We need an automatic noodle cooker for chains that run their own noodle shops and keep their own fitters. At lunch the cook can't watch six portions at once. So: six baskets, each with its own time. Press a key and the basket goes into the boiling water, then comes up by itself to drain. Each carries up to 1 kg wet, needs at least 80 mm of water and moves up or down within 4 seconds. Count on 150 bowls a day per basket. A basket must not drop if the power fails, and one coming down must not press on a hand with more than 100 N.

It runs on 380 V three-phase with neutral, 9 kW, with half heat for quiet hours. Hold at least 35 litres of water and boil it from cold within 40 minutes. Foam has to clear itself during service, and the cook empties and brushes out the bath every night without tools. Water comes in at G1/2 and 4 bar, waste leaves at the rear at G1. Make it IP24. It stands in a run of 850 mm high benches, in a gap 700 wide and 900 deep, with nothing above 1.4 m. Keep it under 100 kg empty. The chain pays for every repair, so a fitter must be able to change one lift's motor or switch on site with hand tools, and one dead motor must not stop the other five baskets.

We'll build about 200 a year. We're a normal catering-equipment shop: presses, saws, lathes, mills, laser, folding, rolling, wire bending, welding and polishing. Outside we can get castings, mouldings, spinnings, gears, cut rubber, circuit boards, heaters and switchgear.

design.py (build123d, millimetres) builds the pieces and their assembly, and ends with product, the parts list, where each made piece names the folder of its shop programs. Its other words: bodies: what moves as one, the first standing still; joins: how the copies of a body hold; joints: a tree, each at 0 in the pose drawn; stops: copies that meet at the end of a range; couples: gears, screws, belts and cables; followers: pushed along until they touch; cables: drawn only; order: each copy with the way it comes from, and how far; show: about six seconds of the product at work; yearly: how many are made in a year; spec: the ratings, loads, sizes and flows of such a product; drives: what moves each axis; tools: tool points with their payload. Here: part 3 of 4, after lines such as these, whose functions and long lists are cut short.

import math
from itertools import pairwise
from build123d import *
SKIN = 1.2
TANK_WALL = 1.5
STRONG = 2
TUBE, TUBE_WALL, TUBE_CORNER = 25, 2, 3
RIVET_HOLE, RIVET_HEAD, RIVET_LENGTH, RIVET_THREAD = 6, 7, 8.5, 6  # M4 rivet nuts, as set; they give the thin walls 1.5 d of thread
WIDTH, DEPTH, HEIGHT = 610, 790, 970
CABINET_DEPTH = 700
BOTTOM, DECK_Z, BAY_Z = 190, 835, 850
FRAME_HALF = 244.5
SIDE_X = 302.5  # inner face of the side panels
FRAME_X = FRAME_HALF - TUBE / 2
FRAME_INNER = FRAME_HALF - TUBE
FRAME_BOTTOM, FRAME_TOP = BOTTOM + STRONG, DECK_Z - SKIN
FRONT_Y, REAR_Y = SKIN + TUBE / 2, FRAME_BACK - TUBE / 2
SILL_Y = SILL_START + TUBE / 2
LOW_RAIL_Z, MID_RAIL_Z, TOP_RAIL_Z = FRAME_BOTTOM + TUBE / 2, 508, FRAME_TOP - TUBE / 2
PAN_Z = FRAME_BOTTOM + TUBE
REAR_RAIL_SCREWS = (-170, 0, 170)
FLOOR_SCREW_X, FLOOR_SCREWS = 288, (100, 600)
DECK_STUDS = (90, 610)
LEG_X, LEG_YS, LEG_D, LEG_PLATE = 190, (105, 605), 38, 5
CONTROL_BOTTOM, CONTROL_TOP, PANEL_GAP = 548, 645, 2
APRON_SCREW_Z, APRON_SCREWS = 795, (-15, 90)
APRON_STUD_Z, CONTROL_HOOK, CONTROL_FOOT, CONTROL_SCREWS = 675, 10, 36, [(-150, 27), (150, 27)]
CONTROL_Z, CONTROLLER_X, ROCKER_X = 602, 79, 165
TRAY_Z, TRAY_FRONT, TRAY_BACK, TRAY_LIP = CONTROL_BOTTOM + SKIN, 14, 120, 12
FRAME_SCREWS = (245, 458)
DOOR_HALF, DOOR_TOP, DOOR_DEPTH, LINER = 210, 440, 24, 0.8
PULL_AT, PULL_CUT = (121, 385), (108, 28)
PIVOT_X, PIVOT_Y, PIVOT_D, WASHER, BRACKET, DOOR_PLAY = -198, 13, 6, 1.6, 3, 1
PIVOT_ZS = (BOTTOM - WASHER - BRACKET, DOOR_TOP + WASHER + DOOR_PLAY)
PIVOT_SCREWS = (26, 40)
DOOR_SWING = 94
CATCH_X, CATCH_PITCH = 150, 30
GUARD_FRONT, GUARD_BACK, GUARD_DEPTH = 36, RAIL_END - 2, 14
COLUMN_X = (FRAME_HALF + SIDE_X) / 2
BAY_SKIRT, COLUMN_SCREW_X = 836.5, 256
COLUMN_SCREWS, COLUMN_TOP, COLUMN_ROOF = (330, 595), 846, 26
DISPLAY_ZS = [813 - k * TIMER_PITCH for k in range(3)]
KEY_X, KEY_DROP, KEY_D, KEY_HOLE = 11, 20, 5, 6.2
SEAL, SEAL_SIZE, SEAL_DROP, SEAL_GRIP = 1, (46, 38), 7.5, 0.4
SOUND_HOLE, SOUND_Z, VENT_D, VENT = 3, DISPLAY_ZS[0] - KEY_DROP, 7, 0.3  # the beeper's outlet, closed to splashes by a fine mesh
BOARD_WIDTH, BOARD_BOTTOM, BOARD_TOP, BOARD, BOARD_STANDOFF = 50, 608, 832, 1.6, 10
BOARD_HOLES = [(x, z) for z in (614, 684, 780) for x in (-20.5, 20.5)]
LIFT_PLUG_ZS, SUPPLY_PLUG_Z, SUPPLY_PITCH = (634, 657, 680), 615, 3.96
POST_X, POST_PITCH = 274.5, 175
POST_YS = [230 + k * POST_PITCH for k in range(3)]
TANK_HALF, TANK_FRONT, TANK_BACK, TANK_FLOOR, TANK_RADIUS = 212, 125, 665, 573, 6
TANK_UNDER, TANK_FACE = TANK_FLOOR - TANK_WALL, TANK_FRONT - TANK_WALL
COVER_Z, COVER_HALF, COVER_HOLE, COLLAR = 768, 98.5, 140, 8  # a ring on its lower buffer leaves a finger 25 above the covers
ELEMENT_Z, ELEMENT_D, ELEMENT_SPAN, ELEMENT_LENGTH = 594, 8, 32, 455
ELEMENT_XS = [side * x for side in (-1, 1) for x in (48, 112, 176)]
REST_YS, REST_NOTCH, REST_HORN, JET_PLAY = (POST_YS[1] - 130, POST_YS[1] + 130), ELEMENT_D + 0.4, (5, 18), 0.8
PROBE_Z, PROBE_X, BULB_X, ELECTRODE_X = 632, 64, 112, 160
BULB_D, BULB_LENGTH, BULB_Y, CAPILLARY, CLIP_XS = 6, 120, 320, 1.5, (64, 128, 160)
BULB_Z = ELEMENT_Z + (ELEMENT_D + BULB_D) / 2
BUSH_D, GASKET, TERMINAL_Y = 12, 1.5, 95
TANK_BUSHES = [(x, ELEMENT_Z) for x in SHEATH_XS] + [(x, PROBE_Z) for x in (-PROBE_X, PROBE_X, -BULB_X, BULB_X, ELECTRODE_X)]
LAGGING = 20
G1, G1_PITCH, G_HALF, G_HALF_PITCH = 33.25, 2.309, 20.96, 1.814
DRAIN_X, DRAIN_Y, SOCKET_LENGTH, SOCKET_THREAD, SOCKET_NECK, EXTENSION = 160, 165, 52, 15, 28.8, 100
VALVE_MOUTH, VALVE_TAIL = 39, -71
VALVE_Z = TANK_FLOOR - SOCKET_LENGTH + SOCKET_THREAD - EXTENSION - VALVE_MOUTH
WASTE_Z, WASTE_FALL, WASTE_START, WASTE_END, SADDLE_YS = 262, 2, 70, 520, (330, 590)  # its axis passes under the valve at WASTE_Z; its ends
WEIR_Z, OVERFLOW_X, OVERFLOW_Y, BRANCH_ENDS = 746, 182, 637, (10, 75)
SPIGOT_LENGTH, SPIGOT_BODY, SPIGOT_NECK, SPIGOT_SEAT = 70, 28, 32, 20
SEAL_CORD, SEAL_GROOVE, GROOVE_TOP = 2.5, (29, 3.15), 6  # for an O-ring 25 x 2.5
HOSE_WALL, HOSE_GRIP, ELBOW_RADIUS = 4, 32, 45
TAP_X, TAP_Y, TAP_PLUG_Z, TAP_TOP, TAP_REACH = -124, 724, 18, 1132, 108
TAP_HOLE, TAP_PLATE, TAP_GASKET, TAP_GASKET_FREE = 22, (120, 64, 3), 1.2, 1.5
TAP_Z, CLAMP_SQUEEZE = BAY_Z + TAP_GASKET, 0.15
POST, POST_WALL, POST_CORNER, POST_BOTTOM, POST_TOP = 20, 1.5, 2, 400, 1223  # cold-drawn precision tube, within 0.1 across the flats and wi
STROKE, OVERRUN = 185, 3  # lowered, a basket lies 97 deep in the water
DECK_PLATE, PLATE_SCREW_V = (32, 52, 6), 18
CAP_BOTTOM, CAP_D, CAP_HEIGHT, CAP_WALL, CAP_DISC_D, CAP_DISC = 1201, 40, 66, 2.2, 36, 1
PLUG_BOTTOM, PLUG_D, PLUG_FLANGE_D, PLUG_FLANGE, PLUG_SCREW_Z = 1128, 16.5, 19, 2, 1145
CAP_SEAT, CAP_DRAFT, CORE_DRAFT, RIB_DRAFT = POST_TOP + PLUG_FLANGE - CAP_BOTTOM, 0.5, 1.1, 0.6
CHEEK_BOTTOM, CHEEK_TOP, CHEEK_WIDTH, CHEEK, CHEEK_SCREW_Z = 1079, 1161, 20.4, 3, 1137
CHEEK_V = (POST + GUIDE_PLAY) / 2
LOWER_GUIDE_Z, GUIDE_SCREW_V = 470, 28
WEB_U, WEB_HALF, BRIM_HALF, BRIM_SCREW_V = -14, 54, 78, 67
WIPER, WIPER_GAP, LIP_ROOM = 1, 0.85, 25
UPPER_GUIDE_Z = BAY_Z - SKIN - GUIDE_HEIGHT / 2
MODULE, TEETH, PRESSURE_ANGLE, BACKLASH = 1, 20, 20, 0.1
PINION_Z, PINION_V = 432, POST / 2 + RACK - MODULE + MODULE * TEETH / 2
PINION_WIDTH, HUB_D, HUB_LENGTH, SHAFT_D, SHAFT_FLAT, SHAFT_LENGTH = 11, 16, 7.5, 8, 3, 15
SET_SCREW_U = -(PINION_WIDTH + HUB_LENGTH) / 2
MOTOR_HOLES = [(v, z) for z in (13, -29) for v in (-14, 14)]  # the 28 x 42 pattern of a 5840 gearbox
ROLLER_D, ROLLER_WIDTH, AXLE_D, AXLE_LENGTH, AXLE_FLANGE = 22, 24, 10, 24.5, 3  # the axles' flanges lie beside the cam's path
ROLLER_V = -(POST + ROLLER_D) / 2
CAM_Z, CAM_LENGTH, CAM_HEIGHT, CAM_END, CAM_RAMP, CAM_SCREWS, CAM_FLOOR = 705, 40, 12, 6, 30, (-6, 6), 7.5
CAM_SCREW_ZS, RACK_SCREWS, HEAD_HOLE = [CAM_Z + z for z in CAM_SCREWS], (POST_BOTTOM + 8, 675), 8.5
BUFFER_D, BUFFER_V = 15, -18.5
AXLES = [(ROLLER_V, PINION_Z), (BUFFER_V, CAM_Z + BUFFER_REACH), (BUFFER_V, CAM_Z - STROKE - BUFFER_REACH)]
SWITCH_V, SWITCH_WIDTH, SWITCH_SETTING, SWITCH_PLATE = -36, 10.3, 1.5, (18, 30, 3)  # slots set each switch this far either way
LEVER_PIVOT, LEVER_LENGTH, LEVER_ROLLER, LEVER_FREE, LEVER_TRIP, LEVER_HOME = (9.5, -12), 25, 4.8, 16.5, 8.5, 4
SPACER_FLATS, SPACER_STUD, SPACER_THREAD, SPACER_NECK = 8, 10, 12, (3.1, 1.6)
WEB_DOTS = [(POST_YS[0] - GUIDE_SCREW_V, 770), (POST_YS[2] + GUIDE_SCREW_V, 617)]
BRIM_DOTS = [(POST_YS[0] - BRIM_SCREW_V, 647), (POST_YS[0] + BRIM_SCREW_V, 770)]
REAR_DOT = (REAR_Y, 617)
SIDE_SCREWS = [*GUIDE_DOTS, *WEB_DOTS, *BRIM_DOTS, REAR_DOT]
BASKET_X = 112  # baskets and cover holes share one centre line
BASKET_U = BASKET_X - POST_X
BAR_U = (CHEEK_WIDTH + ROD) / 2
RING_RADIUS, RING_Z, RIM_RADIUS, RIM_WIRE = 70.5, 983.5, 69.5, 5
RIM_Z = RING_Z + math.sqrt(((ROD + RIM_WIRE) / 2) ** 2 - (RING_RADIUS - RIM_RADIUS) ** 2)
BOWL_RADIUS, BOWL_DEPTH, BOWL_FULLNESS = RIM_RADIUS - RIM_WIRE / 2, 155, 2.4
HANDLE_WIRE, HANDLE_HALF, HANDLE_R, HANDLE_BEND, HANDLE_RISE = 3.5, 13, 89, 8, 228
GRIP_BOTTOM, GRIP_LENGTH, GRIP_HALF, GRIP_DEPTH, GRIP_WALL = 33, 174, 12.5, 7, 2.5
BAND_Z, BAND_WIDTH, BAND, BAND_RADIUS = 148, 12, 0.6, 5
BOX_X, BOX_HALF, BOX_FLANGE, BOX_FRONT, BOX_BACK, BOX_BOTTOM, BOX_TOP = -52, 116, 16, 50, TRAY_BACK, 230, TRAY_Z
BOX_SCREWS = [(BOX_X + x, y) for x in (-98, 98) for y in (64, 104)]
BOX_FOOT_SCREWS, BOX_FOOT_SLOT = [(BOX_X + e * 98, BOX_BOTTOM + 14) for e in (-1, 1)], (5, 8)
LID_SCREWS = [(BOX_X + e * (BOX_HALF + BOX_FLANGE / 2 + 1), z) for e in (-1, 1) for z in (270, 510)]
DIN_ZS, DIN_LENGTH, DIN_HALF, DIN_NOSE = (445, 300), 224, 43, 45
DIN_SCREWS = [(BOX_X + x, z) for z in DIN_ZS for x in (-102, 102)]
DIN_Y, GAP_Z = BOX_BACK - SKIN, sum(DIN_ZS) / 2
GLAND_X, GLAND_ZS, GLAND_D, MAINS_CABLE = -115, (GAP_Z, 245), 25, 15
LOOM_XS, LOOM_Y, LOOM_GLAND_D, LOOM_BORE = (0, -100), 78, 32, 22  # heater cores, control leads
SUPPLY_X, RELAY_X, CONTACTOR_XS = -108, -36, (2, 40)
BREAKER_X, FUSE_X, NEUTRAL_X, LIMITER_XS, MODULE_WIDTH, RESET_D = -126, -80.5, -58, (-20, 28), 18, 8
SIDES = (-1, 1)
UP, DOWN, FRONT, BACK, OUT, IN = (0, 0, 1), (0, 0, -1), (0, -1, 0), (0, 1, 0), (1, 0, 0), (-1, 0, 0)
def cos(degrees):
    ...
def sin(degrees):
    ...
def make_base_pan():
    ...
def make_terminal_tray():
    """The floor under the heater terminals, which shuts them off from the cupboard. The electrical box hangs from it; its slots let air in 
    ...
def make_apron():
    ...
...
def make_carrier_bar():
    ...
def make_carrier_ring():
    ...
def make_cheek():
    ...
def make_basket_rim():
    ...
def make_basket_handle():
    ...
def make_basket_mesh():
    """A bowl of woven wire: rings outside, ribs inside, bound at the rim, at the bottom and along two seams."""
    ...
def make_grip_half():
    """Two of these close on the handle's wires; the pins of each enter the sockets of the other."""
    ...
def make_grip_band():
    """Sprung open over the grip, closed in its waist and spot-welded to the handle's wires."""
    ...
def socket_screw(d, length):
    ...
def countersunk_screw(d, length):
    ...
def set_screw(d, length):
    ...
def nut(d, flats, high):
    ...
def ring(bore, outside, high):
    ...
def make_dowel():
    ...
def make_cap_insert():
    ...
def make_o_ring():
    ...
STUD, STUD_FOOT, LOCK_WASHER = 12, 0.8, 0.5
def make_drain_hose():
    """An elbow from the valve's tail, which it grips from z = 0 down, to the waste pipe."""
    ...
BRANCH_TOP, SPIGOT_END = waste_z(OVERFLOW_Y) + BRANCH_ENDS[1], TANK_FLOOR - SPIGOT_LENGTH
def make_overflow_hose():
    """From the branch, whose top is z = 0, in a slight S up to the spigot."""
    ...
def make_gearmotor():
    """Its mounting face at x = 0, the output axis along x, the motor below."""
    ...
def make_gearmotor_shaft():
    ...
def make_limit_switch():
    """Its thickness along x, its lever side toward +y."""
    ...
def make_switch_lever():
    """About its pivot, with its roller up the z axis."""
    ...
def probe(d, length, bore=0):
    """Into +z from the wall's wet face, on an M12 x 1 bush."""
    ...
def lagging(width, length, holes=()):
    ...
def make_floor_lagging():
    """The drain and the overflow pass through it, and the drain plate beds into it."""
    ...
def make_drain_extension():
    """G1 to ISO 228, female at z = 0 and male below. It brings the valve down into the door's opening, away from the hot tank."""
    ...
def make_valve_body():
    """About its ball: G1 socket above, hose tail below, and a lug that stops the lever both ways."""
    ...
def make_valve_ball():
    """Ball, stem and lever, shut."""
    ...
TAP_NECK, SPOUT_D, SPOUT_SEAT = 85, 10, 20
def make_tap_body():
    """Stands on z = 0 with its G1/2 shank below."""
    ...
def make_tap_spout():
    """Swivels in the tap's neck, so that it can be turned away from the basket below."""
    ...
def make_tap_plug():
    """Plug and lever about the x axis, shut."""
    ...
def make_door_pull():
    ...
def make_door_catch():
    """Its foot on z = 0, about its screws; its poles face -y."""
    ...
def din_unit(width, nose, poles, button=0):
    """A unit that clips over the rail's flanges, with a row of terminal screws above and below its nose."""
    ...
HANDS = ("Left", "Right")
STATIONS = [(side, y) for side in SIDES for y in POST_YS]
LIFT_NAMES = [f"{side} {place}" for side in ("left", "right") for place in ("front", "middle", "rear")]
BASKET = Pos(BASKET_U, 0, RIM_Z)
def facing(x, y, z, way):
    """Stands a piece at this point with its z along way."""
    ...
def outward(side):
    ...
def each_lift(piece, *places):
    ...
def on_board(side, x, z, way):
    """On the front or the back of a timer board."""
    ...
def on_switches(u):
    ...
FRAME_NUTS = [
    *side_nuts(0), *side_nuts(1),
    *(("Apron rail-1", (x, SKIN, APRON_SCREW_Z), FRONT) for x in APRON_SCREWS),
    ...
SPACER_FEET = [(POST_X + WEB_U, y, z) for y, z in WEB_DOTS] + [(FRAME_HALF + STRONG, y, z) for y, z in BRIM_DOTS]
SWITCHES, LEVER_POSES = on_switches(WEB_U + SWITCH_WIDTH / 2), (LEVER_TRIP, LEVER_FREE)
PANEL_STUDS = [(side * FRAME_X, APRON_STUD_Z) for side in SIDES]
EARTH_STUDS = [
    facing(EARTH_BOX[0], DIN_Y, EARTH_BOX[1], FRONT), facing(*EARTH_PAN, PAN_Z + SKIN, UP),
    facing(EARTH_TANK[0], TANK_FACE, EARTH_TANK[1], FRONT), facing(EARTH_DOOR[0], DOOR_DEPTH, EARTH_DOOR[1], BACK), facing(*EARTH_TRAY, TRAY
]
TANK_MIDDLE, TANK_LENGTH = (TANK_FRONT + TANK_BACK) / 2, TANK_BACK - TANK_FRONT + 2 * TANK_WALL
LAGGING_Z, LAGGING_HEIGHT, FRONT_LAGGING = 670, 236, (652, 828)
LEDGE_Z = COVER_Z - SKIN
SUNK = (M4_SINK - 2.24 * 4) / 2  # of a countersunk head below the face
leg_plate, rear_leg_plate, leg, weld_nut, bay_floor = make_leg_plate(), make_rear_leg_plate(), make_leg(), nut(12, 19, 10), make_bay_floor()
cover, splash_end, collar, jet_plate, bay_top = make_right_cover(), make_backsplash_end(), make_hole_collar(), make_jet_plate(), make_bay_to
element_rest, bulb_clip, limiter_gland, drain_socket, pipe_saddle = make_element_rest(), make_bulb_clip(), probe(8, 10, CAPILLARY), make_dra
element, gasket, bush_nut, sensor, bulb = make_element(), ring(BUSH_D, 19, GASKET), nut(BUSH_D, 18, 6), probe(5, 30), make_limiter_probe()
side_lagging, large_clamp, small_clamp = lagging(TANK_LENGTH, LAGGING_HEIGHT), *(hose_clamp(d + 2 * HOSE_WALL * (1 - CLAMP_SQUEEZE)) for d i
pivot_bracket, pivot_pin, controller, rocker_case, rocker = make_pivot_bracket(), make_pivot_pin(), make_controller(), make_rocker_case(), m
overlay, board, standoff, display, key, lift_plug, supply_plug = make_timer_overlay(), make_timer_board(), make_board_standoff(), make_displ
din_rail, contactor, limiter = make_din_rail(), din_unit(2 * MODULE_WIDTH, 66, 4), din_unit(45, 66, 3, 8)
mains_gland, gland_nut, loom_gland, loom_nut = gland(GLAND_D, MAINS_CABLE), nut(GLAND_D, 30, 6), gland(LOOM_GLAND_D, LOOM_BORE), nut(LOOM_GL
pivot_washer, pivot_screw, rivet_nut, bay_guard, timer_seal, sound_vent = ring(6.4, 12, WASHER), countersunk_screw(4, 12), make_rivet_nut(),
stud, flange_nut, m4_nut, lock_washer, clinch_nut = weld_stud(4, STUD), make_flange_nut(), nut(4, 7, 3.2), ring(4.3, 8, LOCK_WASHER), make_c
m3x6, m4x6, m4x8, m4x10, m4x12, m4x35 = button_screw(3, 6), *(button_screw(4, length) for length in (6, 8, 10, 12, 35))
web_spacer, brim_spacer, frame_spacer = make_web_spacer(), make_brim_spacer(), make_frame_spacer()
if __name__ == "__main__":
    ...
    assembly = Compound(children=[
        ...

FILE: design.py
        Pos(0, 0, PAN_Z) * make_base_pan(),  # Base pan-1
        *[place * bay_floor for place in (Pos(0, CABINET_DEPTH) * Rot(0, 0, 180), Location())],  # Bay floor
        *[Pos(s * FRAME_INNER, (GUARD_FRONT + GUARD_BACK) / 2) * Rot(0, 0, 90 - 90 * s) * bay_guard for s in SIDES],  # Bay guard
        Pos(0, 0, TRAY_Z) * make_terminal_tray(),  # Terminal tray-1
        Location() * make_box_bracket(),  # Box bracket-1
        *[facing(*at, way) * rivet_nut for _, at, way in FRAME_NUTS],  # Frame nut
        *[Pos(DRAIN_X, y) * pipe_saddle for y in SADDLE_YS],  # Pipe saddle
        WASTE * make_waste_pipe(),  # Waste pipe-1
        Pos(DRAIN_X, OVERFLOW_Y, waste_z(OVERFLOW_Y)) * make_drain_branch(),  # Drain branch-1
        Pos(DRAIN_X, OVERFLOW_Y, BRANCH_TOP) * make_overflow_hose(),  # Overflow hose-1
        Pos(DRAIN_X, DRAIN_Y, VALVE_Z + VALVE_TAIL + HOSE_GRIP) * make_drain_hose(),  # Drain hose-1
        *[Pos(x, OVERFLOW_Y, z) * small_clamp for x, z in ((DRAIN_X, BRANCH_TOP - HOSE_GRIP / 2), (OVERFLOW_X, SPIGOT_END + HOSE_GRIP / 2))],  # Overflow clamp
        *[place * Pos(0, 0, HOSE_GRIP / 2) * large_clamp for place in (WASTE * Pos(0, 0, WASTE_START), Pos(DRAIN_X, DRAIN_Y, VALVE_Z + VALVE_TAIL))],  # Drain clamp
        Location() * make_deck(),  # Deck-1
        Location() * make_tank_body(),  # Tank body-1
        Pos(0, TANK_FACE) * make_tank_front(),  # Tank front-1
        Pos(0, TANK_BACK) * make_tank_back(),  # Tank back-1
        Pos(OVERFLOW_X, OVERFLOW_Y, TANK_FLOOR) * make_overflow_spigot(),  # Overflow spigot-1
        Pos(OVERFLOW_X, OVERFLOW_Y, TANK_FLOOR - GROOVE_TOP - SEAL_GROOVE[1] / 2) * make_o_ring(),  # Standpipe seal-1
        Pos(OVERFLOW_X, OVERFLOW_Y, TANK_FLOOR - SPIGOT_SEAT) * make_standpipe(),  # Standpipe-1
        *[place * drain_socket for place in (Pos(DRAIN_X, DRAIN_Y, TANK_FLOOR), WASTE * Pos(0, 0, WASTE_END - TANK_WALL) * Rot(180, 0, 0))],  # Drain socket
        Pos(DRAIN_X, DRAIN_Y, TANK_UNDER) * make_drain_plate(),  # Drain plate-1
        *[Pos(0, y) * element_rest for y in REST_YS],  # Element rest
        Pos(0, TANK_FRONT, LEDGE_Z) * make_front_ledge(),  # Front ledge-1
        Pos(0, TANK_BACK, LEDGE_Z) * Rot(0, 0, 180) * make_cover_ledge(),  # Cover ledge-1
        Pos(0, TANK_MIDDLE, LEDGE_Z) * make_centre_rail(),  # Centre rail-1
        Location() * make_backsplash(),  # Backsplash-1
        *[Pos(x, 0) * splash_end for x in (-WIDTH / 2, WIDTH / 2 - SKIN)],  # Backsplash end
        Location() * make_backsplash_back(),  # Backsplash back-1
        Pos(TAP_X, TAP_Y, BAY_Z - SKIN) * make_tap_plate(),  # Tap plate-1
        *[facing(s * FRAME_X, y, FRAME_TOP, DOWN) * stud for s in SIDES for y in DECK_STUDS],  # Deck stud
        *[facing(s * FRAME_X, y, FRAME_TOP - TUBE_WALL, DOWN) * flange_nut for s in SIDES for y in DECK_STUDS],  # Deck nut
        *[Pos(x, TANK_FRONT, ELEMENT_Z) * element for x in ELEMENT_XS],  # Element
        *[facing(s * PROBE_X, TANK_FRONT, PROBE_Z, BACK) * sensor for s in SIDES],  # Temperature probe
        *[facing(s * BULB_X, TANK_FRONT, PROBE_Z, BACK) * limiter_gland for s in SIDES],  # Limiter gland
        *[Pos(s * BULB_X, BULB_Y, BULB_Z) * bulb for s in SIDES],  # Limiter probe
        *[Pos(s * x, BULB_Y, ELEMENT_Z) * bulb_clip for s in SIDES for x in CLIP_XS],  # Bulb clip
        facing(ELECTRODE_X, TANK_FRONT, PROBE_Z, BACK) * probe(4, 24),  # Level electrode-1
        *[facing(x, TANK_FRONT, z, BACK) * gasket for x, z in TANK_BUSHES],  # Bush gasket
        *[facing(x, TANK_FACE, z, FRONT) * bush_nut for x, z in TANK_BUSHES],  # Bush nut
        Pos(0, TANK_MIDDLE, TANK_UNDER - LAGGING) * make_floor_lagging(),  # Floor lagging-1
        *[facing(s * (TANK_HALF + TANK_WALL), TANK_MIDDLE, LAGGING_Z, outward(s)) * side_lagging for s in SIDES],  # Side lagging
        facing(0, TANK_BACK + TANK_WALL, LAGGING_Z, BACK) * lagging(2 * TANK_HALF, LAGGING_HEIGHT),  # Back lagging-1
        facing(0, TANK_FACE, sum(FRONT_LAGGING) / 2, FRONT) * lagging(2 * TANK_HALF, FRONT_LAGGING[1] - FRONT_LAGGING[0]),  # Front lagging-1
        Pos(DRAIN_X, DRAIN_Y, VALVE_Z + VALVE_MOUTH + EXTENSION) * make_drain_extension(),  # Drain extension-1
        Pos(DRAIN_X, DRAIN_Y, VALVE_Z) * make_valve_body(),  # Valve body-1
        Pos(DRAIN_X, DRAIN_Y, VALVE_Z) * make_valve_ball(),  # Valve ball-1
        Pos(TAP_X, TAP_Y, BAY_Z - (TAP_GASKET_FREE - TAP_GASKET) / 2) * ring(21, 34, TAP_GASKET_FREE),  # Tap gasket-1
        Pos(TAP_X, TAP_Y, TAP_Z) * make_tap_body(),  # Tap body-1
        Pos(TAP_X, TAP_Y, TAP_Z + TAP_PLUG_Z) * make_tap_plug(),  # Tap plug-1
        Pos(TAP_X, TAP_Y, TAP_Z + TAP_NECK - SPOUT_SEAT) * make_tap_spout(),  # Tap spout-1
        facing(TAP_X, TAP_Y, BAY_Z - SKIN - TAP_PLATE[2], DOWN) * nut(G_HALF, 26, 7),  # Tap nut-1
        *[Pos(s * BASKET_X, POST_YS[1], TANK_FLOOR) * Rot(0, 0, 90 - 90 * s) * jet_plate for s in SIDES],  # Jet plate
        Pos(-BASKET_X, POST_YS[1], COVER_Z) * Rot(0, 0, 180) * cover,  # Left cover-1
        Pos(BASKET_X, POST_YS[1], COVER_Z) * cover,  # Right cover-1
        *[Pos(s * BASKET_X, y, COVER_Z - SKIN) * collar for s, y in STATIONS],  # Hole collar
        *each_lift(make_lift_channel()),  # Lift channel

        *each_lift(rivet_nut, *[facing(WEB_U, v, z, OUT) for v, z in AXLES]),  # Axle nut
        *[facing(s * x, y, z, outward(s)) * rivet_nut for s in SIDES for x, y, z in SPACER_FEET],  # Spacer nut
        *each_lift(m4x10, *[facing(FRAME_U + STRONG, v, z, OUT) for v, z in BRIM_SCREWS]),  # Channel screw
        *each_lift(make_lower_guide(), Pos(0, 0, LOWER_GUIDE_Z)),  # Lower guide
        *each_lift(make_upper_guide(), Pos(0, 0, UPPER_GUIDE_Z)),  # Upper guide
        *each_lift(make_dowel(), *[facing(BACK_U, v, z, OUT) for v, z in GUIDE_DOWELS]),  # Guide dowel
        *each_lift(make_drip_shield()),  # Drip shield
        *each_lift(m4x12, *[facing(BACK_U - SKIN * (z == LOWER_GUIDE_Z), v, z, IN) for v, z in GUIDE_SCREWS]),  # Guide screw
        *each_lift(make_gearmotor(), Pos(BACK_U, PINION_V, PINION_Z)),  # Gearmotor
        *each_lift(make_gearmotor_shaft(), Pos(BACK_U, PINION_V, PINION_Z)),  # Gearmotor shaft
        *each_lift(m4x8, *[facing(WEB_U, PINION_V + v, PINION_Z + z, OUT) for v, z in MOTOR_HOLES]),  # Motor screw
        *each_lift(make_pinion(), Pos(0, PINION_V, PINION_Z) * Rot(0, 90, 0)),  # Pinion
        *each_lift(set_screw(4, 5), facing(SET_SCREW_U, PINION_V + SHAFT_FLAT + 5, PINION_Z, BACK)),  # Set screw
        *each_lift(make_axle(), *[facing(WEB_U, v, z, OUT) for v, z in AXLES]),  # Axle
        *each_lift(m4x35, *[facing(WEB_U + AXLE_LENGTH + AXLE_FLANGE, v, z, OUT) for v, z in AXLES]),  # Axle screw
        *each_lift(make_roller(), facing(WEB_U + (AXLE_LENGTH - ROLLER_WIDTH) / 2, *AXLES[0], OUT)),  # Roller
        *each_lift(ring(AXLE_D, BUFFER_D, AXLE_LENGTH), *[facing(WEB_U, v, z, OUT) for v, z in AXLES[1:]]),  # Buffer
        *each_lift(make_limit_switch(), *SWITCHES),  # Limit switch
        *each_lift(make_switch_lever(), *[place * Pos(0, *LEVER_PIVOT) * Rot(-lean, 0, 0) for place, lean in zip(SWITCHES, LEVER_POSES)]),  # Switch lever
        *each_lift(make_switch_plate(), *on_switches(BACK_U - SWITCH_PLATE[2] / 2)),  # Switch plate
        *each_lift(socket_screw(3, 16), *[facing(WEB_U + SWITCH_WIDTH, v, z, OUT) for v, z in SWITCH_SCREWS]),  # Switch screw
        *each_lift(make_post()),  # Post
        *each_lift(make_rack(), Pos(0, POST / 2, PINION_Z)),  # Rack
        *each_lift(m4x10, *[facing(0, POST / 2 - POST_WALL, z, FRONT) for z in RACK_SCREWS]),  # Rack screw
        *each_lift(make_switch_cam(), Pos(0, -POST / 2, CAM_Z) * Rot(90, 0, 90)),  # Switch cam
        *each_lift(socket_screw(4, 35), *[facing(0, -POST / 2 - CAM_FLOOR, z, FRONT) for z in CAM_SCREW_ZS]),  # Cam screw
        *each_lift(make_wiper(), Pos(0, 0, BAY_Z - (WIPER - WIPER_GAP) / 2)),  # Wiper
        *each_lift(make_deck_plate(), Pos(0, 0, PLATE_TOP)),  # Deck plate
        *each_lift(countersunk_screw(4, 16), *[Pos(0, e * PLATE_SCREW_V, PLATE_TOP - SUNK) for e in SIDES]),  # Plate screw
        *each_lift(make_post_plug(), Pos(0, 0, POST_TOP)),  # Post plug
        *each_lift(m4x8, *[facing(e * POST / 2, 0, PLUG_SCREW_Z, outward(e)) for e in SIDES]),  # Plug screw
        *each_lift(make_cheek(), *[Rot(0, 0, turn) * Pos(0, CHEEK_V, CHEEK_SCREW_Z) for turn in (0, 180)]),  # Cheek
        *each_lift(m4x10, *[facing(0, e * (CHEEK_V + CHEEK), CHEEK_SCREW_Z, (0, e, 0)) for e in SIDES]),  # Cheek screw
        *each_lift(make_carrier_arm()),  # Carrier arm
        *each_lift(make_carrier_bar(), Pos(-BAR_U, 0, BAR_Z)),  # Carrier bar
        *each_lift(make_carrier_ring(), Pos(BASKET_U, 0, RING_Z)),  # Carrier ring
        *each_lift(make_cap(), Pos(0, 0, CAP_BOTTOM)),  # Cap
        *each_lift(make_cap_insert(), Pos(0, 0, CAP_BOTTOM + CAP_SEAT + INSERT_LENGTH)),  # Cap insert
        *each_lift(set_screw(6, CAP_STUD), Pos(0, 0, CAP_BOTTOM + CAP_SEAT + INSERT_LENGTH)),  # Cap screw
        *each_lift(make_cap_disc(), Pos(0, 0, CAP_BOTTOM + CAP_HEIGHT - CAP_DISC)),  # Cap disc
        *each_lift(make_basket_rim(), BASKET),  # Basket rim
        *each_lift(make_basket_mesh(), BASKET),  # Basket mesh
        *each_lift(make_basket_handle(), BASKET),  # Basket handle
        *each_lift(make_grip_half(), *[BASKET * Pos(HANDLE_R, 0, GRIP_BOTTOM) * Rot(90, turn, 0) for turn in (90, -90)]),  # Grip half
        *each_lift(make_grip_band(), BASKET * Pos(HANDLE_R, 0, BAND_Z)),  # Grip band
        Location() * make_electrical_box(),  # Electrical box-1
        Location() * make_box_lid(),  # Box lid-1
        *[facing(x, y, BOX_TOP - SKIN, DOWN) * clinch_nut for x, y in BOX_SCREWS],  # Clinch nut
        *[facing(x, BOX_BACK, z, BACK) * clinch_nut for x, z in DIN_SCREWS],  # Clinch nut
        *[facing(x, BOX_FRONT + SKIN, z, BACK) * clinch_nut for x, z in LID_SCREWS],  # Clinch nut
        *[Pos(x, y, TRAY_Z + STRONG) * clinch_nut for x, y in CONTROL_SCREWS],  # Clinch nut
        *[facing(x, BOX_BACK + STRONG, z, BACK) * clinch_nut for x, z in BOX_FOOT_SCREWS],  # Clinch nut
        *[Pos(x, y, TRAY_Z + STRONG) * m4x6 for x, y in BOX_SCREWS],  # Box screw
        *[facing(x, DIN_Y, z, FRONT) * m4x6 for x, z in BOX_FOOT_SCREWS],  # Box screw
        *[facing(x, DIN_Y - 1, z, FRONT) * m4x6 for x, z in DIN_SCREWS],  # Rail screw
        *[facing(x, BOX_FRONT - SKIN, z, FRONT) * m4x6 for x, z in LID_SCREWS],  # Lid screw
        *[Pos(BOX_X, DIN_Y, z) * din_rail for z in DIN_ZS],  # DIN rail
        Pos(SUPPLY_X, DIN_Y, DIN_ZS[0]) * din_unit(105, 64, 8),  # Power supply-1
        Pos(RELAY_X, DIN_Y, DIN_ZS[0]) * din_unit(2 * MODULE_WIDTH, 66, 4),  # Level relay-1
        *[Pos(x, DIN_Y, DIN_ZS[0]) * contactor for x in CONTACTOR_XS],  # Contactor
        Pos(BREAKER_X, DIN_Y, DIN_ZS[1]) * din_unit(4 * MODULE_WIDTH, 76, 4),  # Breaker-1
        Pos(FUSE_X, DIN_Y, DIN_ZS[1]) * din_unit(MODULE_WIDTH, 74, 1),  # Control fuse-1
        Pos(NEUTRAL_X, DIN_Y, DIN_ZS[1]) * din_unit(24, 62, 3),  # Neutral block-1
        *[Pos(x, DIN_Y, DIN_ZS[1]) * limiter for x in LIMITER_XS],  # Limiter
        *[facing(GLAND_X, y, z, BACK) * mains_gland for y, z in zip((BOX_BACK, CABINET_DEPTH), GLAND_ZS)],  # Gland
        *[facing(GLAND_X, y - SKIN, z, FRONT) * gland_nut for y, z in zip((BOX_BACK, CABINET_DEPTH), GLAND_ZS)],  # Gland nut
        *[Pos(x, LOOM_Y, TRAY_Z + STRONG) * loom_gland for x in LOOM_XS],  # Loom gland
        *[facing(x, LOOM_Y, BOX_TOP - SKIN, DOWN) * loom_nut for x in LOOM_XS],  # Loom nut
        *[place * stud for place in EARTH_STUDS],  # Earth stud
        *[place * Pos(0, 0, STUD_FOOT) * lock_washer for place in EARTH_STUDS],  # Earth washer
        *[place * Pos(0, 0, STUD_FOOT + LOCK_WASHER) * m4_nut for place in EARTH_STUDS],  # Earth nut
        Location() * make_left_column(),  # Left column-1
        Location() * make_right_column(),  # Right column-1
        *[Pos(s * COLUMN_X, 0) * overlay for s in SIDES],  # Timer overlay
        *[facing(s * COLUMN_X, SKIN + SEAL, z, FRONT) * timer_seal for s in SIDES for z in DISPLAY_ZS],  # Timer seal
        *[facing(s * COLUMN_X, SKIN, SOUND_Z, BACK) * sound_vent for s in SIDES],  # Sound vent
        *[facing(s * COLUMN_X + x, SKIN, z, BACK) * standoff for s in SIDES for x, z in BOARD_HOLES],  # Board standoff
        *[facing(s * COLUMN_X, SKIN + BOARD_STANDOFF + BOARD, BOARD_BOTTOM, FRONT) * board for s in SIDES],  # Timer board
        *[on_board(s, x, z, BACK) * m3x6 for s in SIDES for x, z in BOARD_HOLES],  # Board screw
        *[on_board(s, 0, z, FRONT) * display for s in SIDES for z in DISPLAY_ZS],  # Display
        *[on_board(s, e * KEY_X, z - KEY_DROP, FRONT) * key for s in SIDES for z in DISPLAY_ZS for e in SIDES],  # Key
        *[on_board(s, 0, z, BACK) * lift_plug for s in SIDES for z in LIFT_PLUG_ZS],  # Lift plug
        *[on_board(s, 0, SUPPLY_PLUG_Z, BACK) * supply_plug for s in SIDES],  # Supply plug
        *[facing(s * (FRAME_HALF + SKIN), FRONT_Y, z, outward(s)) * m4x10 for s in SIDES for z in COLUMN_SCREWS],  # Column screw
        Location() * make_apron(),  # Apron-1
        Location() * make_control_panel(),  # Control panel-1
        *[facing(x, y, CONTROL_BOTTOM, DOWN) * m4x6 for x, y in CONTROL_SCREWS],  # Panel screw
        *[facing(x, SKIN, z, BACK) * stud for x, z in PANEL_STUDS],  # Panel stud
        *[facing(x, SKIN + TUBE_WALL, z, BACK) * flange_nut for x, z in PANEL_STUDS],  # Panel nut
        *[Pos(s * CONTROLLER_X, 0, CONTROL_Z) * controller for s in SIDES],  # Controller
        *[Pos(s * ROCKER_X, 0, CONTROL_Z) * rocker_case for s in SIDES],  # Rocker case
        *[Pos(s * ROCKER_X, 0, CONTROL_Z) * rocker for s in SIDES],  # Rocker
        Location() * make_door_frame(),  # Door frame-1
        *[facing(x, 0, APRON_SCREW_Z, FRONT) * m4x10 for x in APRON_SCREWS],  # Front screw
        *[facing(s * FRAME_X, 0, z, FRONT) * m4x10 for s in SIDES for z in FRAME_SCREWS],  # Front screw
        *[facing(s * COLUMN_SCREW_X, 0, FRAME_SCREWS[0], FRONT) * m4x10 for s in SIDES],  # Front screw
        Location() * make_door(),  # Door-1
        Location() * make_door_liner(),  # Door liner-1
        Pos(PULL_AT[0], 0, PULL_AT[1]) * make_door_pull(),  # Door pull-1
        *[Pos(0, 0, z) * pivot_bracket for z in PIVOT_ZS],  # Pivot bracket
        *[facing(PIVOT_X, PIVOT_Y, z, way) * pivot_pin for z, way in ((PIVOT_ZS[0], UP), (PIVOT_ZS[1] + BRACKET, DOWN))],  # Pivot pin
        *[Pos(PIVOT_X, PIVOT_Y, z) * pivot_washer for z in (BOTTOM - WASHER, DOOR_TOP)],  # Pivot washer
        *[facing(BRACKET - SUNK - FRAME_INNER, FRONT_Y, z0 + z, OUT) * pivot_screw for z0 in PIVOT_ZS for z in PIVOT_SCREWS],  # Pivot screw
        Pos(CATCH_X, SILL_Y, PAN_Z + SKIN) * make_door_catch(),  # Door catch-1
        *[Pos(CATCH_X + e * CATCH_PITCH / 2, SILL_Y, PAN_Z + SKIN + 3) * m4x12 for e in SIDES],  # Catch screw
        *[facing(s * (POST_X + WEB_U), y, z, outward(s)) * web_spacer for s in SIDES for y, z in WEB_DOTS],  # Web spacer
        *[facing(s * (FRAME_HALF + STRONG), y, z, outward(s)) * brim_spacer for s in SIDES for y, z in BRIM_DOTS],  # Brim spacer
        *[facing(s * FRAME_HALF, *REAR_DOT, outward(s)) * frame_spacer for s in SIDES],  # Frame spacer
        Location() * make_left_side_panel(),  # Left side panel-1
        Location() * make_right_side_panel(),  # Right side panel-1
        *[facing(s * (SIDE_X + SKIN), y, z, outward(s)) * m4x10 for s in SIDES for y, z in SIDE_SCREWS],  # Side screw
        *[facing(s * FLOOR_SCREW_X, y, BOTTOM - SKIN, DOWN) * m4x10 for s in SIDES for y in FLOOR_SCREWS],  # Floor screw
        *[Pos(s * POST_X, 0) * bay_top for s in SIDES],  # Bay top
        Location() * make_rear_panel(),  # Rear panel-1
        *[facing(x, CABINET_DEPTH, TOP_RAIL_Z, BACK) * m4x10 for x in REAR_RAIL_SCREWS],  # Backsplash screw
        *[facing(x, CABINET_DEPTH, z, BACK) * m4x10 for x, z in REAR_SCREWS],  # Rear screw
        *[facing(s * COLUMN_SCREW_X, CABINET_DEPTH, FRAME_SCREWS[0], BACK) * m4x10 for s in SIDES],  # Rear screw
    ])


# Pieces

STAINLESS, ACETAL = "stainless steel 304", "acetal (POM)"
STAINLESS_PIECES = [
    "Left upright", "Right upright", "Rear upright", "Base rail", "Lift rail", "Left top rail", "Right top rail", "Apron rail", "Sill rail", "Rear rail", "Front leg plate", "Rear leg plate", "Base pan", "Bay floor",
    "Waste pipe", "Drain branch", "Deck", "Tank body", "Tank front", "Tank back", "Standpipe", "Element rest", "Overflow spigot", "Drain socket", "Cover ledge", "Centre rail",
    "Backsplash", "Backsplash end", "Backsplash back", "Jet plate", "Left cover", "Right cover", "Hole collar", "Lift channel", "Drip shield", "Post", "Cheek",
    "Carrier arm", "Carrier bar", "Carrier ring", "Cap disc", "Basket rim", "Basket handle", "Grip band", "Electrical box", "Box lid", "Left column", "Right column",
    "Apron", "Control panel", "Door frame", "Door", "Pivot bracket", "Left side panel", "Right side panel", "Bay top", "Rear panel", "Bay guard", "Tap plate", "Switch plate",
    "Front ledge", "Terminal tray", "Pipe saddle", "Post plug", "Drain plate", "Box bracket",
]
MADE = {
    **{name: (STAINLESS, "stainless steel") for name in STAINLESS_PIECES},
    **{name: ("stainless steel 303", "stainless steel") for name in ("Rack", "Axle", "Web spacer", "Brim spacer", "Frame spacer")},
    **{name: (ACETAL, "white plastic") for name in ("Lower guide", "Upper guide", "Deck plate", "Roller", "Switch cam")},
    "Pinion": ("phosphor bronze", "bronze"),
    "Door liner": ("stainless steel 430", "stainless steel"),
    **{name: ("silicone", "light grey plastic") for name in ("Wiper", "Timer seal")},
    "Cap": ("ABS", "black plastic"),
    "Grip half": ("PP", "#14183f plastic"),
    "Timer overlay": ("PET", "#c8284b plastic"),
    "Timer board": ("FR4", "green plastic"),
}
STANDARD = {  # screws and nuts in A2 stainless; those of the lifts go in with threadlocker
    "ISO7380 M3x6": ["Board screw"],
    "ISO7380 M4x6": ["Rail screw", "Box screw", "Lid screw", "Panel screw"],
    "ISO7380 M4x8": ["Motor screw", "Plug screw"],
    "ISO7380 M4x10": ["Cheek screw", "Rack screw", "Side screw", "Channel screw", "Column screw", "Front screw", "Floor screw", "Backsplash screw", "Rear screw"],
    "ISO7380 M4x12": ["Guide screw", "Catch screw"],
    "ISO7380 M4x35": ["Axle screw"],
    "ISO10642 M4x12": ["Pivot screw"],
    "ISO4762 M3x16": ["Switch screw"],
    "ISO4762 M4x35": ["Cam screw"],
    "ISO4026 M6x25": ["Cap screw"],
    "ISO2338 3x8": ["Guide dowel"],
    "ISO10642 M4x16": ["Plate screw"],
    "ISO4026 M4x5": ["Set screw"],
    "ISO4032 M4": ["Earth nut"],
    "ISO4035 M12x1": ["Bush nut"],
}


def thread(male, d, pitch, start, end):
    return {"male": male, "d": d, "pitch": pitch, "from": start, "to": end}


def axial(male, d, pitch, start, end):
    return thread(male, d, pitch, [0, 0, start], [0, 0, end])


def unit(name, grams, material=STAINLESS, finish="stainless steel", threads=(), **more):
    return {"bought": name, "grams": grams, "material": material, "finish": finish, "threads": list(threads), **more}


def switchgear(name, grams, finish="light grey plastic"):
    return unit(name, grams, "PA6-GF30 V0", finish)


GEARMOTOR = "worm gear motor 5840-31ZY, 24 V DC 1 A, self-locking 100:1, 60 rpm, 1 N m"
MICROSWITCH = "sealed V-size microswitch with roller lever (DIN 41635 form A, diagonal fixing holes 22.2 x 10.3), IP67, 24 V 3 A"
BALL_VALVE = "stainless ball valve G1 with 32 hose tail, plastic-sleeved lever and stops"
TAP = "gooseneck tap G1/2 with quarter-turn lever"
ROCKER = "rocker switch 250 V 16 A, splash-proof"
BUSH_THREAD = [axial(True, BUSH_D, 1, 0, -12)]
BOUGHT = {
    "Leg": unit("adjustable stainless leg 38 with bullet foot and M12 stem", 330, threads=[axial(True, 12, 1.75, FRAME_BOTTOM - LEG_PLATE, FRAME_BOTTOM - LEG_PLATE + 20)]),
    "Leg nut": unit("weld nut DIN 929 M12, stainless", 15, threads=[axial(False, 12, 1.75, 0, 10)]),
    **{name: unit("weld stud M4 x 12, stainless", 1, threads=[axial(True, 4, 0.7, STUD_FOOT, STUD)]) for name in ("Deck stud", "Panel stud", "Earth stud")},
    **{name: unit("serrated flange nut DIN 6923 M4, stainless", 1, threads=[axial(False, 4, 0.7, 0, 4.6)]) for name in ("Deck nut", "Panel nut")},
    "Earth washer": unit("toothed lock washer DIN 6798 M4, stainless", 0.2),
    "Board standoff": unit("tapped weld stud M3 x 10, stainless", 1, threads=[axial(False, 3, 0.5, BOARD_STANDOFF, 2)]),
    **{name: unit("countersunk blind rivet nut M4, stainless", 1.2, threads=[axial(False, 4, 0.7, RIVET_THREAD - RIVET_LENGTH, -RIVET_LENGTH)]) for name in ("Frame nut", "Axle nut", "Spacer nut")},
    "Clinch nut": {"bought": "CLINCH M4", "material": "hardened stainless steel", "finish": "stainless steel"},  # the age-hardened kind for 304 sheet, to 90 HRB
    "Pivot pin": unit("parallel pin 6 x 12 with one chamfer, stainless", 3),
    "Pivot washer": {"bought": "NYLON M6"},
    "Door pull": unit("snap-in flush pull 114 x 35", 22, "ABS", "black plastic"),
    "Door catch": unit("magnetic door catch, 40 N", 20, "PA6", "white plastic"),
    "Overflow hose": unit("silicone hose 25 x 4", 105, "silicone", "light grey plastic"),
    "Drain hose": unit("silicone elbow hose 32 x 4", 95, "silicone", "light grey plastic"),
    "Overflow clamp": unit("worm-drive hose clamp 25-40, stainless", 18),
    "Drain clamp": unit("worm-drive hose clamp 32-50, stainless", 20),
    "Standpipe seal": {"bought": "ORING 25x2.5", "material": "silicone", "finish": "red plastic"},
    "Cap insert": {"bought": "INSERT M6x10", "finish": "brass"},
    "Drain extension": unit("stainless pipe extension G1 x 100, male and female", 340, threads=[axial(False, G1, G1_PITCH, 0, -SOCKET_THREAD), axial(True, G1, G1_PITCH, -EXTENSION, -EXTENSION - SOCKET_THREAD)]),
    "Valve body": unit(BALL_VALVE, 420, threads=[axial(False, G1, G1_PITCH, VALVE_MOUTH, VALVE_MOUTH - SOCKET_THREAD)]),  # both are screwed on with thread sealant
    "Valve ball": unit(BALL_VALVE, 150),
    "Tap body": unit(TAP, 290, finish="chrome", threads=[axial(True, G_HALF, G_HALF_PITCH, 0, -32)]),
    "Tap plug": unit(TAP, 35, finish="chrome"),
    "Tap spout": unit(TAP, 120, finish="chrome"),
    "Tap gasket": unit("EPDM tap washer 21 x 34 x 1.5", 1, "rubber EPDM", "black rubber"),
    "Tap nut": unit("back nut G1/2, stainless", 14, threads=[axial(False, G_HALF, G_HALF_PITCH, 0, 7)]),
    "Element": unit("U immersion heater 220 V 1500 W, 316 sheath, with terminal boots", 290, "stainless steel 316", threads=[thread(True, BUSH_D, 1, [e * ELEMENT_SPAN / 2, 0, 0], [e * ELEMENT_SPAN / 2, -12, 0]) for e in SIDES]),
    "Temperature probe": unit("NTC temperature sensor 10k, M12 x 1", 30, threads=BUSH_THREAD),
    "Limiter probe": unit("stainless bulb 6 x 120 on the limiter's capillary", 18),
    "Limiter gland": unit("capillary stuffing gland M12 x 1 with split packing, stainless", 24, threads=BUSH_THREAD),
    "Bulb clip": unit("stainless spring clip for a 6 bulb across an 8 sheath", 1.5, "stainless spring steel 301", flexible=True),
    "Level electrode": unit("level electrode in a PTFE body, M12 x 1", 28, "PTFE", "white plastic", BUSH_THREAD),  # its rod and bush are stainless
    "Bush gasket": unit("bonded seal 12 x 19 x 1.5, stainless ring with EPDM lip", 1.5, "stainless steel 316"),  # the nut draws the bush tight on the ring, metal on metal, which also earths it
    "Floor lagging": unit("foil-faced glass wool slab, 20 thick", 220, "glass wool", "aluminium"),
    "Side lagging": unit("foil-faced glass wool slab, 20 thick", 120, "glass wool", "aluminium"),
    "Back lagging": unit("foil-faced glass wool slab, 20 thick", 95, "glass wool", "aluminium"),
    "Front lagging": unit("foil-faced glass wool slab, 20 thick", 70, "glass wool", "aluminium"),
    "Gearmotor": unit(GEARMOTOR, 340, "zinc", "zinc steel", [thread(False, 4, 0.7, [0, v, z], [-9, v, z]) for v, z in MOTOR_HOLES]),
    "Gearmotor shaft": unit(GEARMOTOR, 16),
    "Limit switch": unit(MICROSWITCH, 12, "PBT-GF30 V0", "black plastic"),
    "Switch lever": unit(MICROSWITCH, 1),
    "Buffer": unit("EPDM rubber buffer sleeve 10 x 15", 3, "rubber EPDM", "black rubber"),
    "Basket mesh": unit("woven stainless mesh bowl, size 14", 70),
    "DIN rail": unit("DIN rail 35 x 7.5", 90, "galvanised steel DX51D", "zinc steel"),
    "Breaker": switchgear("circuit breaker with 30 mA leakage trip, 4 poles, 400 V C20", 420, "white plastic"),
    "Control fuse": switchgear("fuse holder with fuse 250 V 4 A", 60),
    "Contactor": switchgear("modular contactor, 4 poles, 400 V 25 A, coil 220 V", 230, "dark grey plastic"),
    "Level relay": switchgear("conductive level relay 220 V, two contacts", 150),
    "Neutral block": switchgear("neutral terminal block 400 V 32 A", 60, "#2a5db0 plastic"),
    "Limiter": switchgear("capillary safety temperature limiter, 3 poles, 400 V 20 A, 130 C manual-reset thermal cut-out", 160),
    "Power supply": switchgear("power supply 220 V to 24 V DC 150 W", 310, "dark grey plastic"),
    "Controller": unit("digital thermostat 220 V with 10 A relay, panel 71 x 29", 120, "ABS V0", "#26282b plastic"),
    "Rocker case": unit(ROCKER, 14, "PA6 V0", "black plastic"),
    "Rocker": unit(ROCKER, 3, "PC V0", "light grey plastic"),
    "Loom gland": unit("cable gland M32 with multi-hole insert", 36, "PA6", "black plastic", [axial(True, LOOM_GLAND_D, 1.5, 0, -10)]),
    "Loom nut": unit("gland lock nut M32", 4, "PA6", "black plastic", [axial(False, LOOM_GLAND_D, 1.5, 0, 6)]),
    "Gland": unit("cable gland M25", 22, "PA6", "black plastic", [axial(True, GLAND_D, 1.5, 0, -10)]),
    "Gland nut": unit("gland lock nut M25", 3, "PA6", "black plastic", [axial(False, GLAND_D, 1.5, 0, 6)]),
    "Display": unit("four-digit LED display module with TM1637 driver, 5 V", 8, "PC", "#4c5658 plastic"),
    "Sound vent": unit("self-adhesive acoustic vent 7 of water-repellent polyester mesh, IPX4", 0.05, "PET", "black plastic"),
    "Key": unit("sealed tact switch 6 x 6 with cap", 0.5, "PA6", "#e06a80 plastic"),
    "Lift plug": unit("JST XH header and plug, 6 poles, 3 A", 1, "PA6", "white plastic"),
    "Supply plug": unit("JST VH header and plug, 2 poles, 10 A, for cores of 0.33 to 1.25 mm2", 1.5, "PA6", "white plastic"),
}
PIECES = {
    **{name: {"folder": name.lower().replace(" ", "_"), "material": material, "finish": finish} for name, (material, finish) in MADE.items()},
    **{name: {"bought": size, "finish": "stainless steel"} for size, names in STANDARD.items() for name in names},
    **BOUGHT,
}
PIECES["Grip band"]["flexible"] = True
PIECES["Left cover"]["folder"] = PIECES["Right cover"]["folder"]  # one shape serves both sides
for kind, length in SPACERS.items():
    PIECES[f"{kind.title()} spacer"]["threads"] = [axial(True, 4, 0.7, -SPACER_NECK[1], -SPACER_STUD), axial(False, 4, 0.7, length, length - SPACER_THREAD)]


# Joins, joints and order of assembly


def copies(name, first, last=None):
    return [f"{name}-{n}" for n in range(first, (last or first) + 1)]


def of(name, k, each=1):
    """The copies that belong to lift or side k, counted from 0."""
    return copies(name, k * each + 1, (k + 1) * each)


def joined(kind, copy, *others):
    return [[copy, other, kind] for other in others]


def put(names, way=None, travel=40, **more):
    step = {"put": [names] if isinstance(names, str) else names, **more}
    return {**step, "from": list(way), "travel": travel} if way else step


def singly(names, way, travel=40):
    return [put(name, way, travel) for name in names]


def group(name, way, travel, *steps, **more):
    return [{"group": name, "steps": list(steps)}, put("@" + name, way, travel, **more)]


def lift_joins(k):
    arm, bar, carrier, rim, handle, mesh, band, cap, disc = (of(name, k)[0] for name in ("Carrier arm", "Carrier bar", "Carrier ring", "Basket rim", "Basket handle", "Basket mesh", "Grip band", "Cap", "Cap disc"))
    cheeks, halves = of("Cheek", k, 2), of("Grip half", k, 2)
    return [
        *joined("weld", arm, bar, carrier, *cheeks), *joined("weld", bar, *cheeks),  # TIG
        *joined("weld", rim, handle, mesh), [band, handle, "weld"],  # resistance welds
        *joined("weld", *halves),  # ultrasonic
        [rim, carrier, "rests"], [disc, cap, "glue"], [*of("Cap insert", k), cap, "press"],  # the insert is set hot
        [*of("Post plug", k), *of("Post", k), "weld"],  # dressed to a chamfer, which leads the post into its guides
        *([dowel, guide, "press"] for dowel, guide in zip(of("Guide dowel", k, 2), of("Lower guide", k) + of("Upper guide", k))),
        *joined("crimp", of("Lift channel", k)[0], *of("Axle nut", k, len(AXLES))),
        [of("Hole collar", k)[0], "Left cover-1" if k < 3 else "Right cover-1", "weld"],
    ]


def side_joins(k):
    hand = HANDS[k]
    upright, rear, base, column, board = f"{hand} upright-1", f"Rear upright-{k + 1}", f"Base rail-{k + 1}", f"{hand} column-1", f"Timer board-{k + 1}"
    rails = [base, f"Lift rail-{k + 1}", f"{hand} top rail-1"]
    return [
        *joined("weld", upright, *rails, "Apron rail-1"), *joined("weld", rear, *rails, *copies("Rear rail", 1, 2)),
        *joined("weld", base, "Sill rail-1", "Base pan-1", *of("Bay floor", k), *of("Front leg plate", k), *of("Rear leg plate", k)),
        *joined("weld", f"Front leg plate-{k + 1}", "Sill rail-1", f"Leg nut-{k + 1}"), *joined("weld", f"Rear leg plate-{k + 1}", "Rear rail-1", f"Leg nut-{k + 3}"),
        *joined("weld", column, *of("Board standoff", k, len(BOARD_HOLES))), *joined("glue", column, f"Timer overlay-{k + 1}", f"Sound vent-{k + 1}", *of("Timer seal", k, 3)),
        *joined("weld", f"Bay guard-{k + 1}", "Base pan-1", f"Lift rail-{k + 1}", "Terminal tray-1"), [upright, "Terminal tray-1", "weld"],
        *joined("weld", f"Pipe saddle-{k + 1}", "Base pan-1", "Waste pipe-1"), [f"Element rest-{k + 1}", "Tank body-1", "weld"],
        *(join for clip, element in zip(of("Bulb clip", k, 3), of("Element", k, 3)) for join in joined("clamp", clip, element, f"Limiter probe-{k + 1}")),
        *([nut, f"Lift channel-{3 * k + round((y - POST_YS[0]) / POST_PITCH) + 1}", "crimp"] for nut, (_, y, _) in zip(of("Spacer nut", k, len(SPACER_FEET)), SPACER_FEET)),
        *joined("solder", board, *of("Display", k, 3), *of("Key", k, 6), *of("Lift plug", k, 3), *of("Supply plug", k)),
        *joined("rests", f"{hand} cover-1", "Front ledge-1", "Cover ledge-1"), [f"Jet plate-{k + 1}", "Tank body-1", "rests"],
        [f"Side lagging-{k + 1}", "Tank body-1", "glue"], [f"Pivot pin-{k + 1}", f"Pivot bracket-{k + 1}", "weld"],
    ]


UPPER_UNITS = ["Power supply-1", "Level relay-1", "Contactor-1", "Contactor-2"]
LOWER_UNITS = ["Breaker-1", "Control fuse-1", "Neutral block-1", "Limiter-1", "Limiter-2"]

JOINS = [  # welds are TIG, and studs are stud-welded, unless a comment says otherwise
    *([f"Frame nut-{n}", holder, "crimp"] for n, (holder, _, _) in enumerate(FRAME_NUTS, 1)),
    *joined("weld", "Base pan-1", "Sill rail-1", "Rear rail-1", "Earth stud-2"), *joined("weld", "Waste pipe-1", "Drain branch-1", "Drain socket-2"),
    *joined("weld", "Tank body-1", "Tank front-1", "Tank back-1", "Deck-1", "Drain socket-1", "Overflow spigot-1"), *joined("weld", "Drain plate-1", "Tank body-1", "Drain socket-1"),
    *joined("weld", "Tank front-1", "Deck-1", "Front ledge-1", "Earth stud-3"), *joined("weld", "Tank back-1", "Deck-1", "Cover ledge-1"),
    *joined("weld", "Centre rail-1", "Front ledge-1", "Cover ledge-1"), ["Standpipe-1", "Overflow spigot-1", "rests"],
    *joined("weld", "Deck-1", "Backsplash-1", *copies("Deck stud", 1, 4)), *joined("weld", "Backsplash-1", "Backsplash back-1", "Tap plate-1", *copies("Backsplash end", 1, 2)),
    ["Floor lagging-1", "Tank body-1", "glue"], ["Back lagging-1", "Tank back-1", "glue"], ["Front lagging-1", "Tank front-1", "glue"],
    *joined("clamp", "Overflow hose-1", *copies("Overflow clamp", 1, 2)), *joined("clamp", "Drain hose-1", *copies("Drain clamp", 1, 2)),
    *joined("press", "Overflow hose-1", "Drain branch-1", "Overflow spigot-1"), *joined("press", "Drain hose-1", "Waste pipe-1", "Valve body-1"),  # pushed on by hand and squeezed by their clamps
    *joined("press", "Electrical box-1", *copies("Clinch nut", 1, 12)), ["Earth stud-1", "Electrical box-1", "weld"],
    *joined("press", "Terminal tray-1", *copies("Clinch nut", 13, 14)), ["Earth stud-5", "Terminal tray-1", "weld"],
    *joined("press", "Box bracket-1", *copies("Clinch nut", 15, 16)), ["Box bracket-1", "Base pan-1", "weld"],
    *joined("snap", "DIN rail-1", *UPPER_UNITS), *joined("snap", "DIN rail-2", *LOWER_UNITS),
    *joined("weld", "Apron-1", *copies("Panel stud", 1, 2)), *joined("snap", "Control panel-1", *copies("Controller", 1, 2), *copies("Rocker case", 1, 2)),
    *joined("weld", "Door liner-1", "Door-1", "Earth stud-4"), ["Door pull-1", "Door-1", "snap"],
    *(join for k in range(2) for join in side_joins(k)),
    *(join for k in range(6) for join in lift_joins(k)),
]

MOVING = {
    "Post": 1, "Rack": 1, "Rack screw": 2, "Switch cam": 1, "Cam screw": 2, "Post plug": 1, "Plug screw": 2, "Cheek": 2, "Cheek screw": 2, "Carrier arm": 1, "Carrier bar": 1, "Carrier ring": 1,
    "Cap": 1, "Cap insert": 1, "Cap screw": 1, "Cap disc": 1, "Basket rim": 1, "Basket mesh": 1, "Basket handle": 1, "Grip half": 2, "Grip band": 1,
}
BODIES = {"cabinet": ["Base pan-1"], "door": ["Door-1", "Door liner-1", "Door pull-1", "Earth stud-4", "Earth washer-4", "Earth nut-4"], "valve lever": ["Valve ball-1"], "tap lever": ["Tap plug-1"], "spout": ["Tap spout-1"]}
JOINTS = [
    {"name": "door", "type": "hinge", "on": "cabinet", "moves": "door", "at": [PIVOT_X, PIVOT_Y, BOTTOM], "axis": DOWN, "range": [0, DOOR_SWING], "holds_by": ["Door catch-1", "Door liner-1"]},
    {"name": "drain valve", "type": "hinge", "on": "cabinet", "moves": "valve lever", "at": [DRAIN_X, DRAIN_Y, VALVE_Z], "axis": FRONT, "range": [0, 90], "holds_by": ["Valve body-1", "Valve ball-1"]},
    {"name": "tap", "type": "hinge", "on": "cabinet", "moves": "tap lever", "at": [TAP_X, TAP_Y, TAP_Z + TAP_PLUG_Z], "axis": OUT, "range": [0, 90], "holds_by": ["Tap body-1", "Tap plug-1"]},
    {"name": "spout", "type": "hinge", "on": "cabinet", "moves": "spout", "at": [TAP_X, TAP_Y, TAP_Z + TAP_NECK], "axis": UP, "holds_by": ["Tap body-1", "Tap spout-1"]},
]
STOPS, COUPLES, FOLLOWERS, DRIVES, TOOLS = [], [], [], [], []
for k, (name, (side, y)) in enumerate(zip(LIFT_NAMES, STATIONS)):
    x, n = side * POST_X, k + 1
    BODIES[f"{name} post"] = [copy for piece, each in MOVING.items() for copy in of(piece, k, each)]
    BODIES[f"{name} pinion"] = [f"Gearmotor shaft-{n}", f"Pinion-{n}", f"Set screw-{n}"]
    BODIES[f"{name} roller"] = [f"Roller-{n}"]
    JOINTS += [
        {"name": name, "type": "slide", "on": "cabinet", "moves": f"{name} post", "at": [x, y, BAY_Z], "axis": UP, "range": [-STROKE - OVERRUN, OVERRUN]},
        {"name": f"{name} pinion", "type": "hinge", "on": "cabinet", "moves": f"{name} pinion", "at": [x, y + side * PINION_V, PINION_Z], "axis": outward(-side)},
        {"name": f"{name} roller", "type": "hinge", "on": "cabinet", "moves": f"{name} roller", "at": [x, y + side * ROLLER_V, PINION_Z], "axis": outward(side)},
    ]
    for end, lever, z, way, lean in zip(("top", "bottom"), of("Switch lever", k, 2), SWITCH_ZS, (1, -1), LEVER_POSES):
        switch, pivot = f"{name} {end} switch", [x + side * (WEB_U + SWITCH_WIDTH / 2), y + side * (SWITCH_V + LEVER_PIVOT[0]), z + way * LEVER_PIVOT[1]]
        BODIES[switch] = [lever]
        JOINTS.append({"name": switch, "type": "hinge", "on": "cabinet", "moves": switch, "at": pivot, "axis": outward(-way * side), "range": [LEVER_HOME - lean, LEVER_FREE - lean]})
        FOLLOWERS.append({"joint": switch, "between": [lever, f"Switch cam-{n}"], "toward": 1})
    STOPS += [{"joint": name, "at": at, "between": [f"Switch cam-{n}", buffer]} for at, buffer in zip((OVERRUN, -STROKE - OVERRUN), of("Buffer", k, 2))]
    COUPLES += [
        {"follows": f"{name} pinion", "drive": name, "ratio": 360 / (math.pi * MODULE * TEETH), "between": [f"Pinion-{n}", f"Rack-{n}"]},
        {"follows": f"{name} roller", "drive": name, "friction": True, "between": [f"Roller-{n}", f"Post-{n}"]},
    ]
    # 1 N m on a 10 mm pitch radius lifts 25 N against 15 N of wiper and guides; going up, the driver's 1 A limit sets the peak. Going down,
    # resistors hold it to 0.47 A, so that the carrier, whose ring passes 12 mm from the tank's rear edge, presses with 72 N at most, its weight
    # included; and the controller, which reads each motor's current, sends it back up as soon as it meets anything.
    DRIVES.append({"joint": name, "by": [f"Gearmotor-{n}", f"Gearmotor shaft-{n}"], "rated": 90, "peak": 100, "speed": 63, "brake": True})  # no brake is fitted: the worm locks itself
    TOOLS.append({"on": f"Basket rim-{n}", "at": [side * BASKET_X, y, RIM_Z - BOWL_DEPTH / 2], "payload_kg": 1})


def module_steps(k):
    """A lift is built and run on the bench, then bolted to the rails. Motor, pinion, roller, buffers and switches are changed behind the side panel:
    with the pinion and the upper buffer off, the post rises clear of the motor's screws, and the motor comes out inboard and down. For a guide, the module comes out."""
    side = STATIONS[k][0]
    out, back, along, against = outward(side), outward(-side), (0, side, 0), (0, -side, 0)
    return [
        *group(
            f"{LIFT_NAMES[k]} module", out, 120,
            put(of("Lift channel", k)), put(of("Axle nut", k, len(AXLES)), out),
            *(step for n, guide in enumerate(("Lower guide", "Upper guide")) for step in group(f"{LIFT_NAMES[k]} {guide.lower()}", out, 40, put(of(guide, k)), put(of("Guide dowel", k, 2)[n], back))),
            put(of("Drip shield", k), back), put(of("Guide screw", k, 4), back),
            put(of("Gearmotor", k) + of("Gearmotor shaft", k), back, 60), put(of("Motor screw", k, 4), out),
            *group(f"{LIFT_NAMES[k]} rack", DOWN, 900, put(of("Post", k)), put(of("Post plug", k), UP, 110), put(of("Rack", k), along), put(of("Rack screw", k, 2), against)),
            put(of("Switch cam", k), against), put(of("Cam screw", k, 2), against, 45),
            put(of("Pinion", k), out), put(of("Set screw", k), along),
            put(of("Roller", k) + of("Buffer", k, 2), out), put(of("Axle", k, 3), out), put(of("Axle screw", k, 3), out),
            put(of("Limit switch", k, 2) + of("Switch lever", k, 2), out), put(of("Switch plate", k, 2), back), put(of("Switch screw", k, 4), out),
        ),
        put(of("Channel screw", k, 4), out),
    ]


def carrier_steps(k):
    """All this comes off one post alone, with a hexagon key, when its wiper is to be changed."""
    side = STATIONS[k][0]
    out, back, along, against = outward(side), outward(-side), (0, side, 0), (0, -side, 0)
    cheeks, plug_screws, cheek_screws = of("Cheek", k, 2), of("Plug screw", k, 2), of("Cheek screw", k, 2)
    return [
        put(of("Wiper", k), UP, 400), put(of("Deck plate", k), UP, 400), put(of("Plate screw", k, 2), UP),
        *group(
            f"{LIFT_NAMES[k]} carrier", UP, 420,
            put(of("Carrier arm", k)), put(of("Carrier ring", k), back), put(of("Carrier bar", k), DOWN), put(cheeks, UP, 100),
        ),
        put(cheek_screws[0], against, 20), put(cheek_screws[1], along, 20), put(plug_screws[0], back, 20), put(plug_screws[1], out, 20),
        put(of("Cap screw", k), UP), *group(f"{LIFT_NAMES[k]} cap", UP, 40, put(of("Cap", k)), put(of("Cap insert", k), UP, 50), put(of("Cap disc", k), UP)),
    ]


def basket_steps(k):
    side = STATIONS[k][0]
    halves = of("Grip half", k, 2)
    return group(
        f"{LIFT_NAMES[k]} basket", UP, 450,
        put(of("Basket rim", k)), put(of("Basket mesh", k), UP, 170), put(of("Basket handle", k), outward(side)),
        put(halves[0], outward(side)), put(halves[1], outward(-side)), put(of("Grip band", k), in_place="opened"),
    )


def column_steps(k):
    hand, out = HANDS[k], outward(SIDES[k])
    return [
        *group(
            f"{hand} column", FRONT, 60,
            put(f"{hand} column-1"), put(of("Board standoff", k, len(BOARD_HOLES)), BACK), put(of("Timer seal", k, 3) + of("Sound vent", k), BACK),
            *group(f"{hand} board", BACK, 50, put(of("Timer board", k)), put(of("Display", k, 3) + of("Key", k, 6), FRONT), put(of("Lift plug", k, 3) + of("Supply plug", k), BACK)),
            put(of("Board screw", k, len(BOARD_HOLES)), BACK), put(of("Timer overlay", k), FRONT),
        ),
        put(of("Column screw", k, 2), out), put(f"Front screw-{7 + k}", FRONT),
    ]


def bay_steps(k):
    hand, out = HANDS[k], outward(SIDES[k])
    return [
        put(of("Spacer nut", k, len(SPACER_FEET)), out), put(of("Web spacer", k, 2) + of("Brim spacer", k, 2) + of("Frame spacer", k), out), put(f"{hand} side panel-1", out, 90),
        put(of("Side screw", k, len(SIDE_SCREWS)), out), put(of("Floor screw", k, 2), DOWN), put(f"Rear screw-{len(REAR_SCREWS) + k + 1}", BACK), put(of("Bay top", k), UP, 400),
    ]


def earthing(n, way, travel=40):
    return singly([f"Earth washer-{n}", f"Earth nut-{n}"], way, travel)


def frame_side(k):
    hand = HANDS[k]
    return [put(f"{hand} upright-1"), put([f"Base rail-{k + 1}", f"Lift rail-{k + 1}", f"{hand} top rail-1"], BACK), put(f"Rear upright-{k + 1}", BACK)]


WASTE_UP = (0, -cos(WASTE_FALL), sin(WASTE_FALL))
ORDER = [
    *frame_side(0), put(["Apron rail-1", "Sill rail-1", *copies("Rear rail", 1, 2)], OUT), put("Base pan-1", OUT, 490), *group("right frame side", OUT, 60, *frame_side(1)),
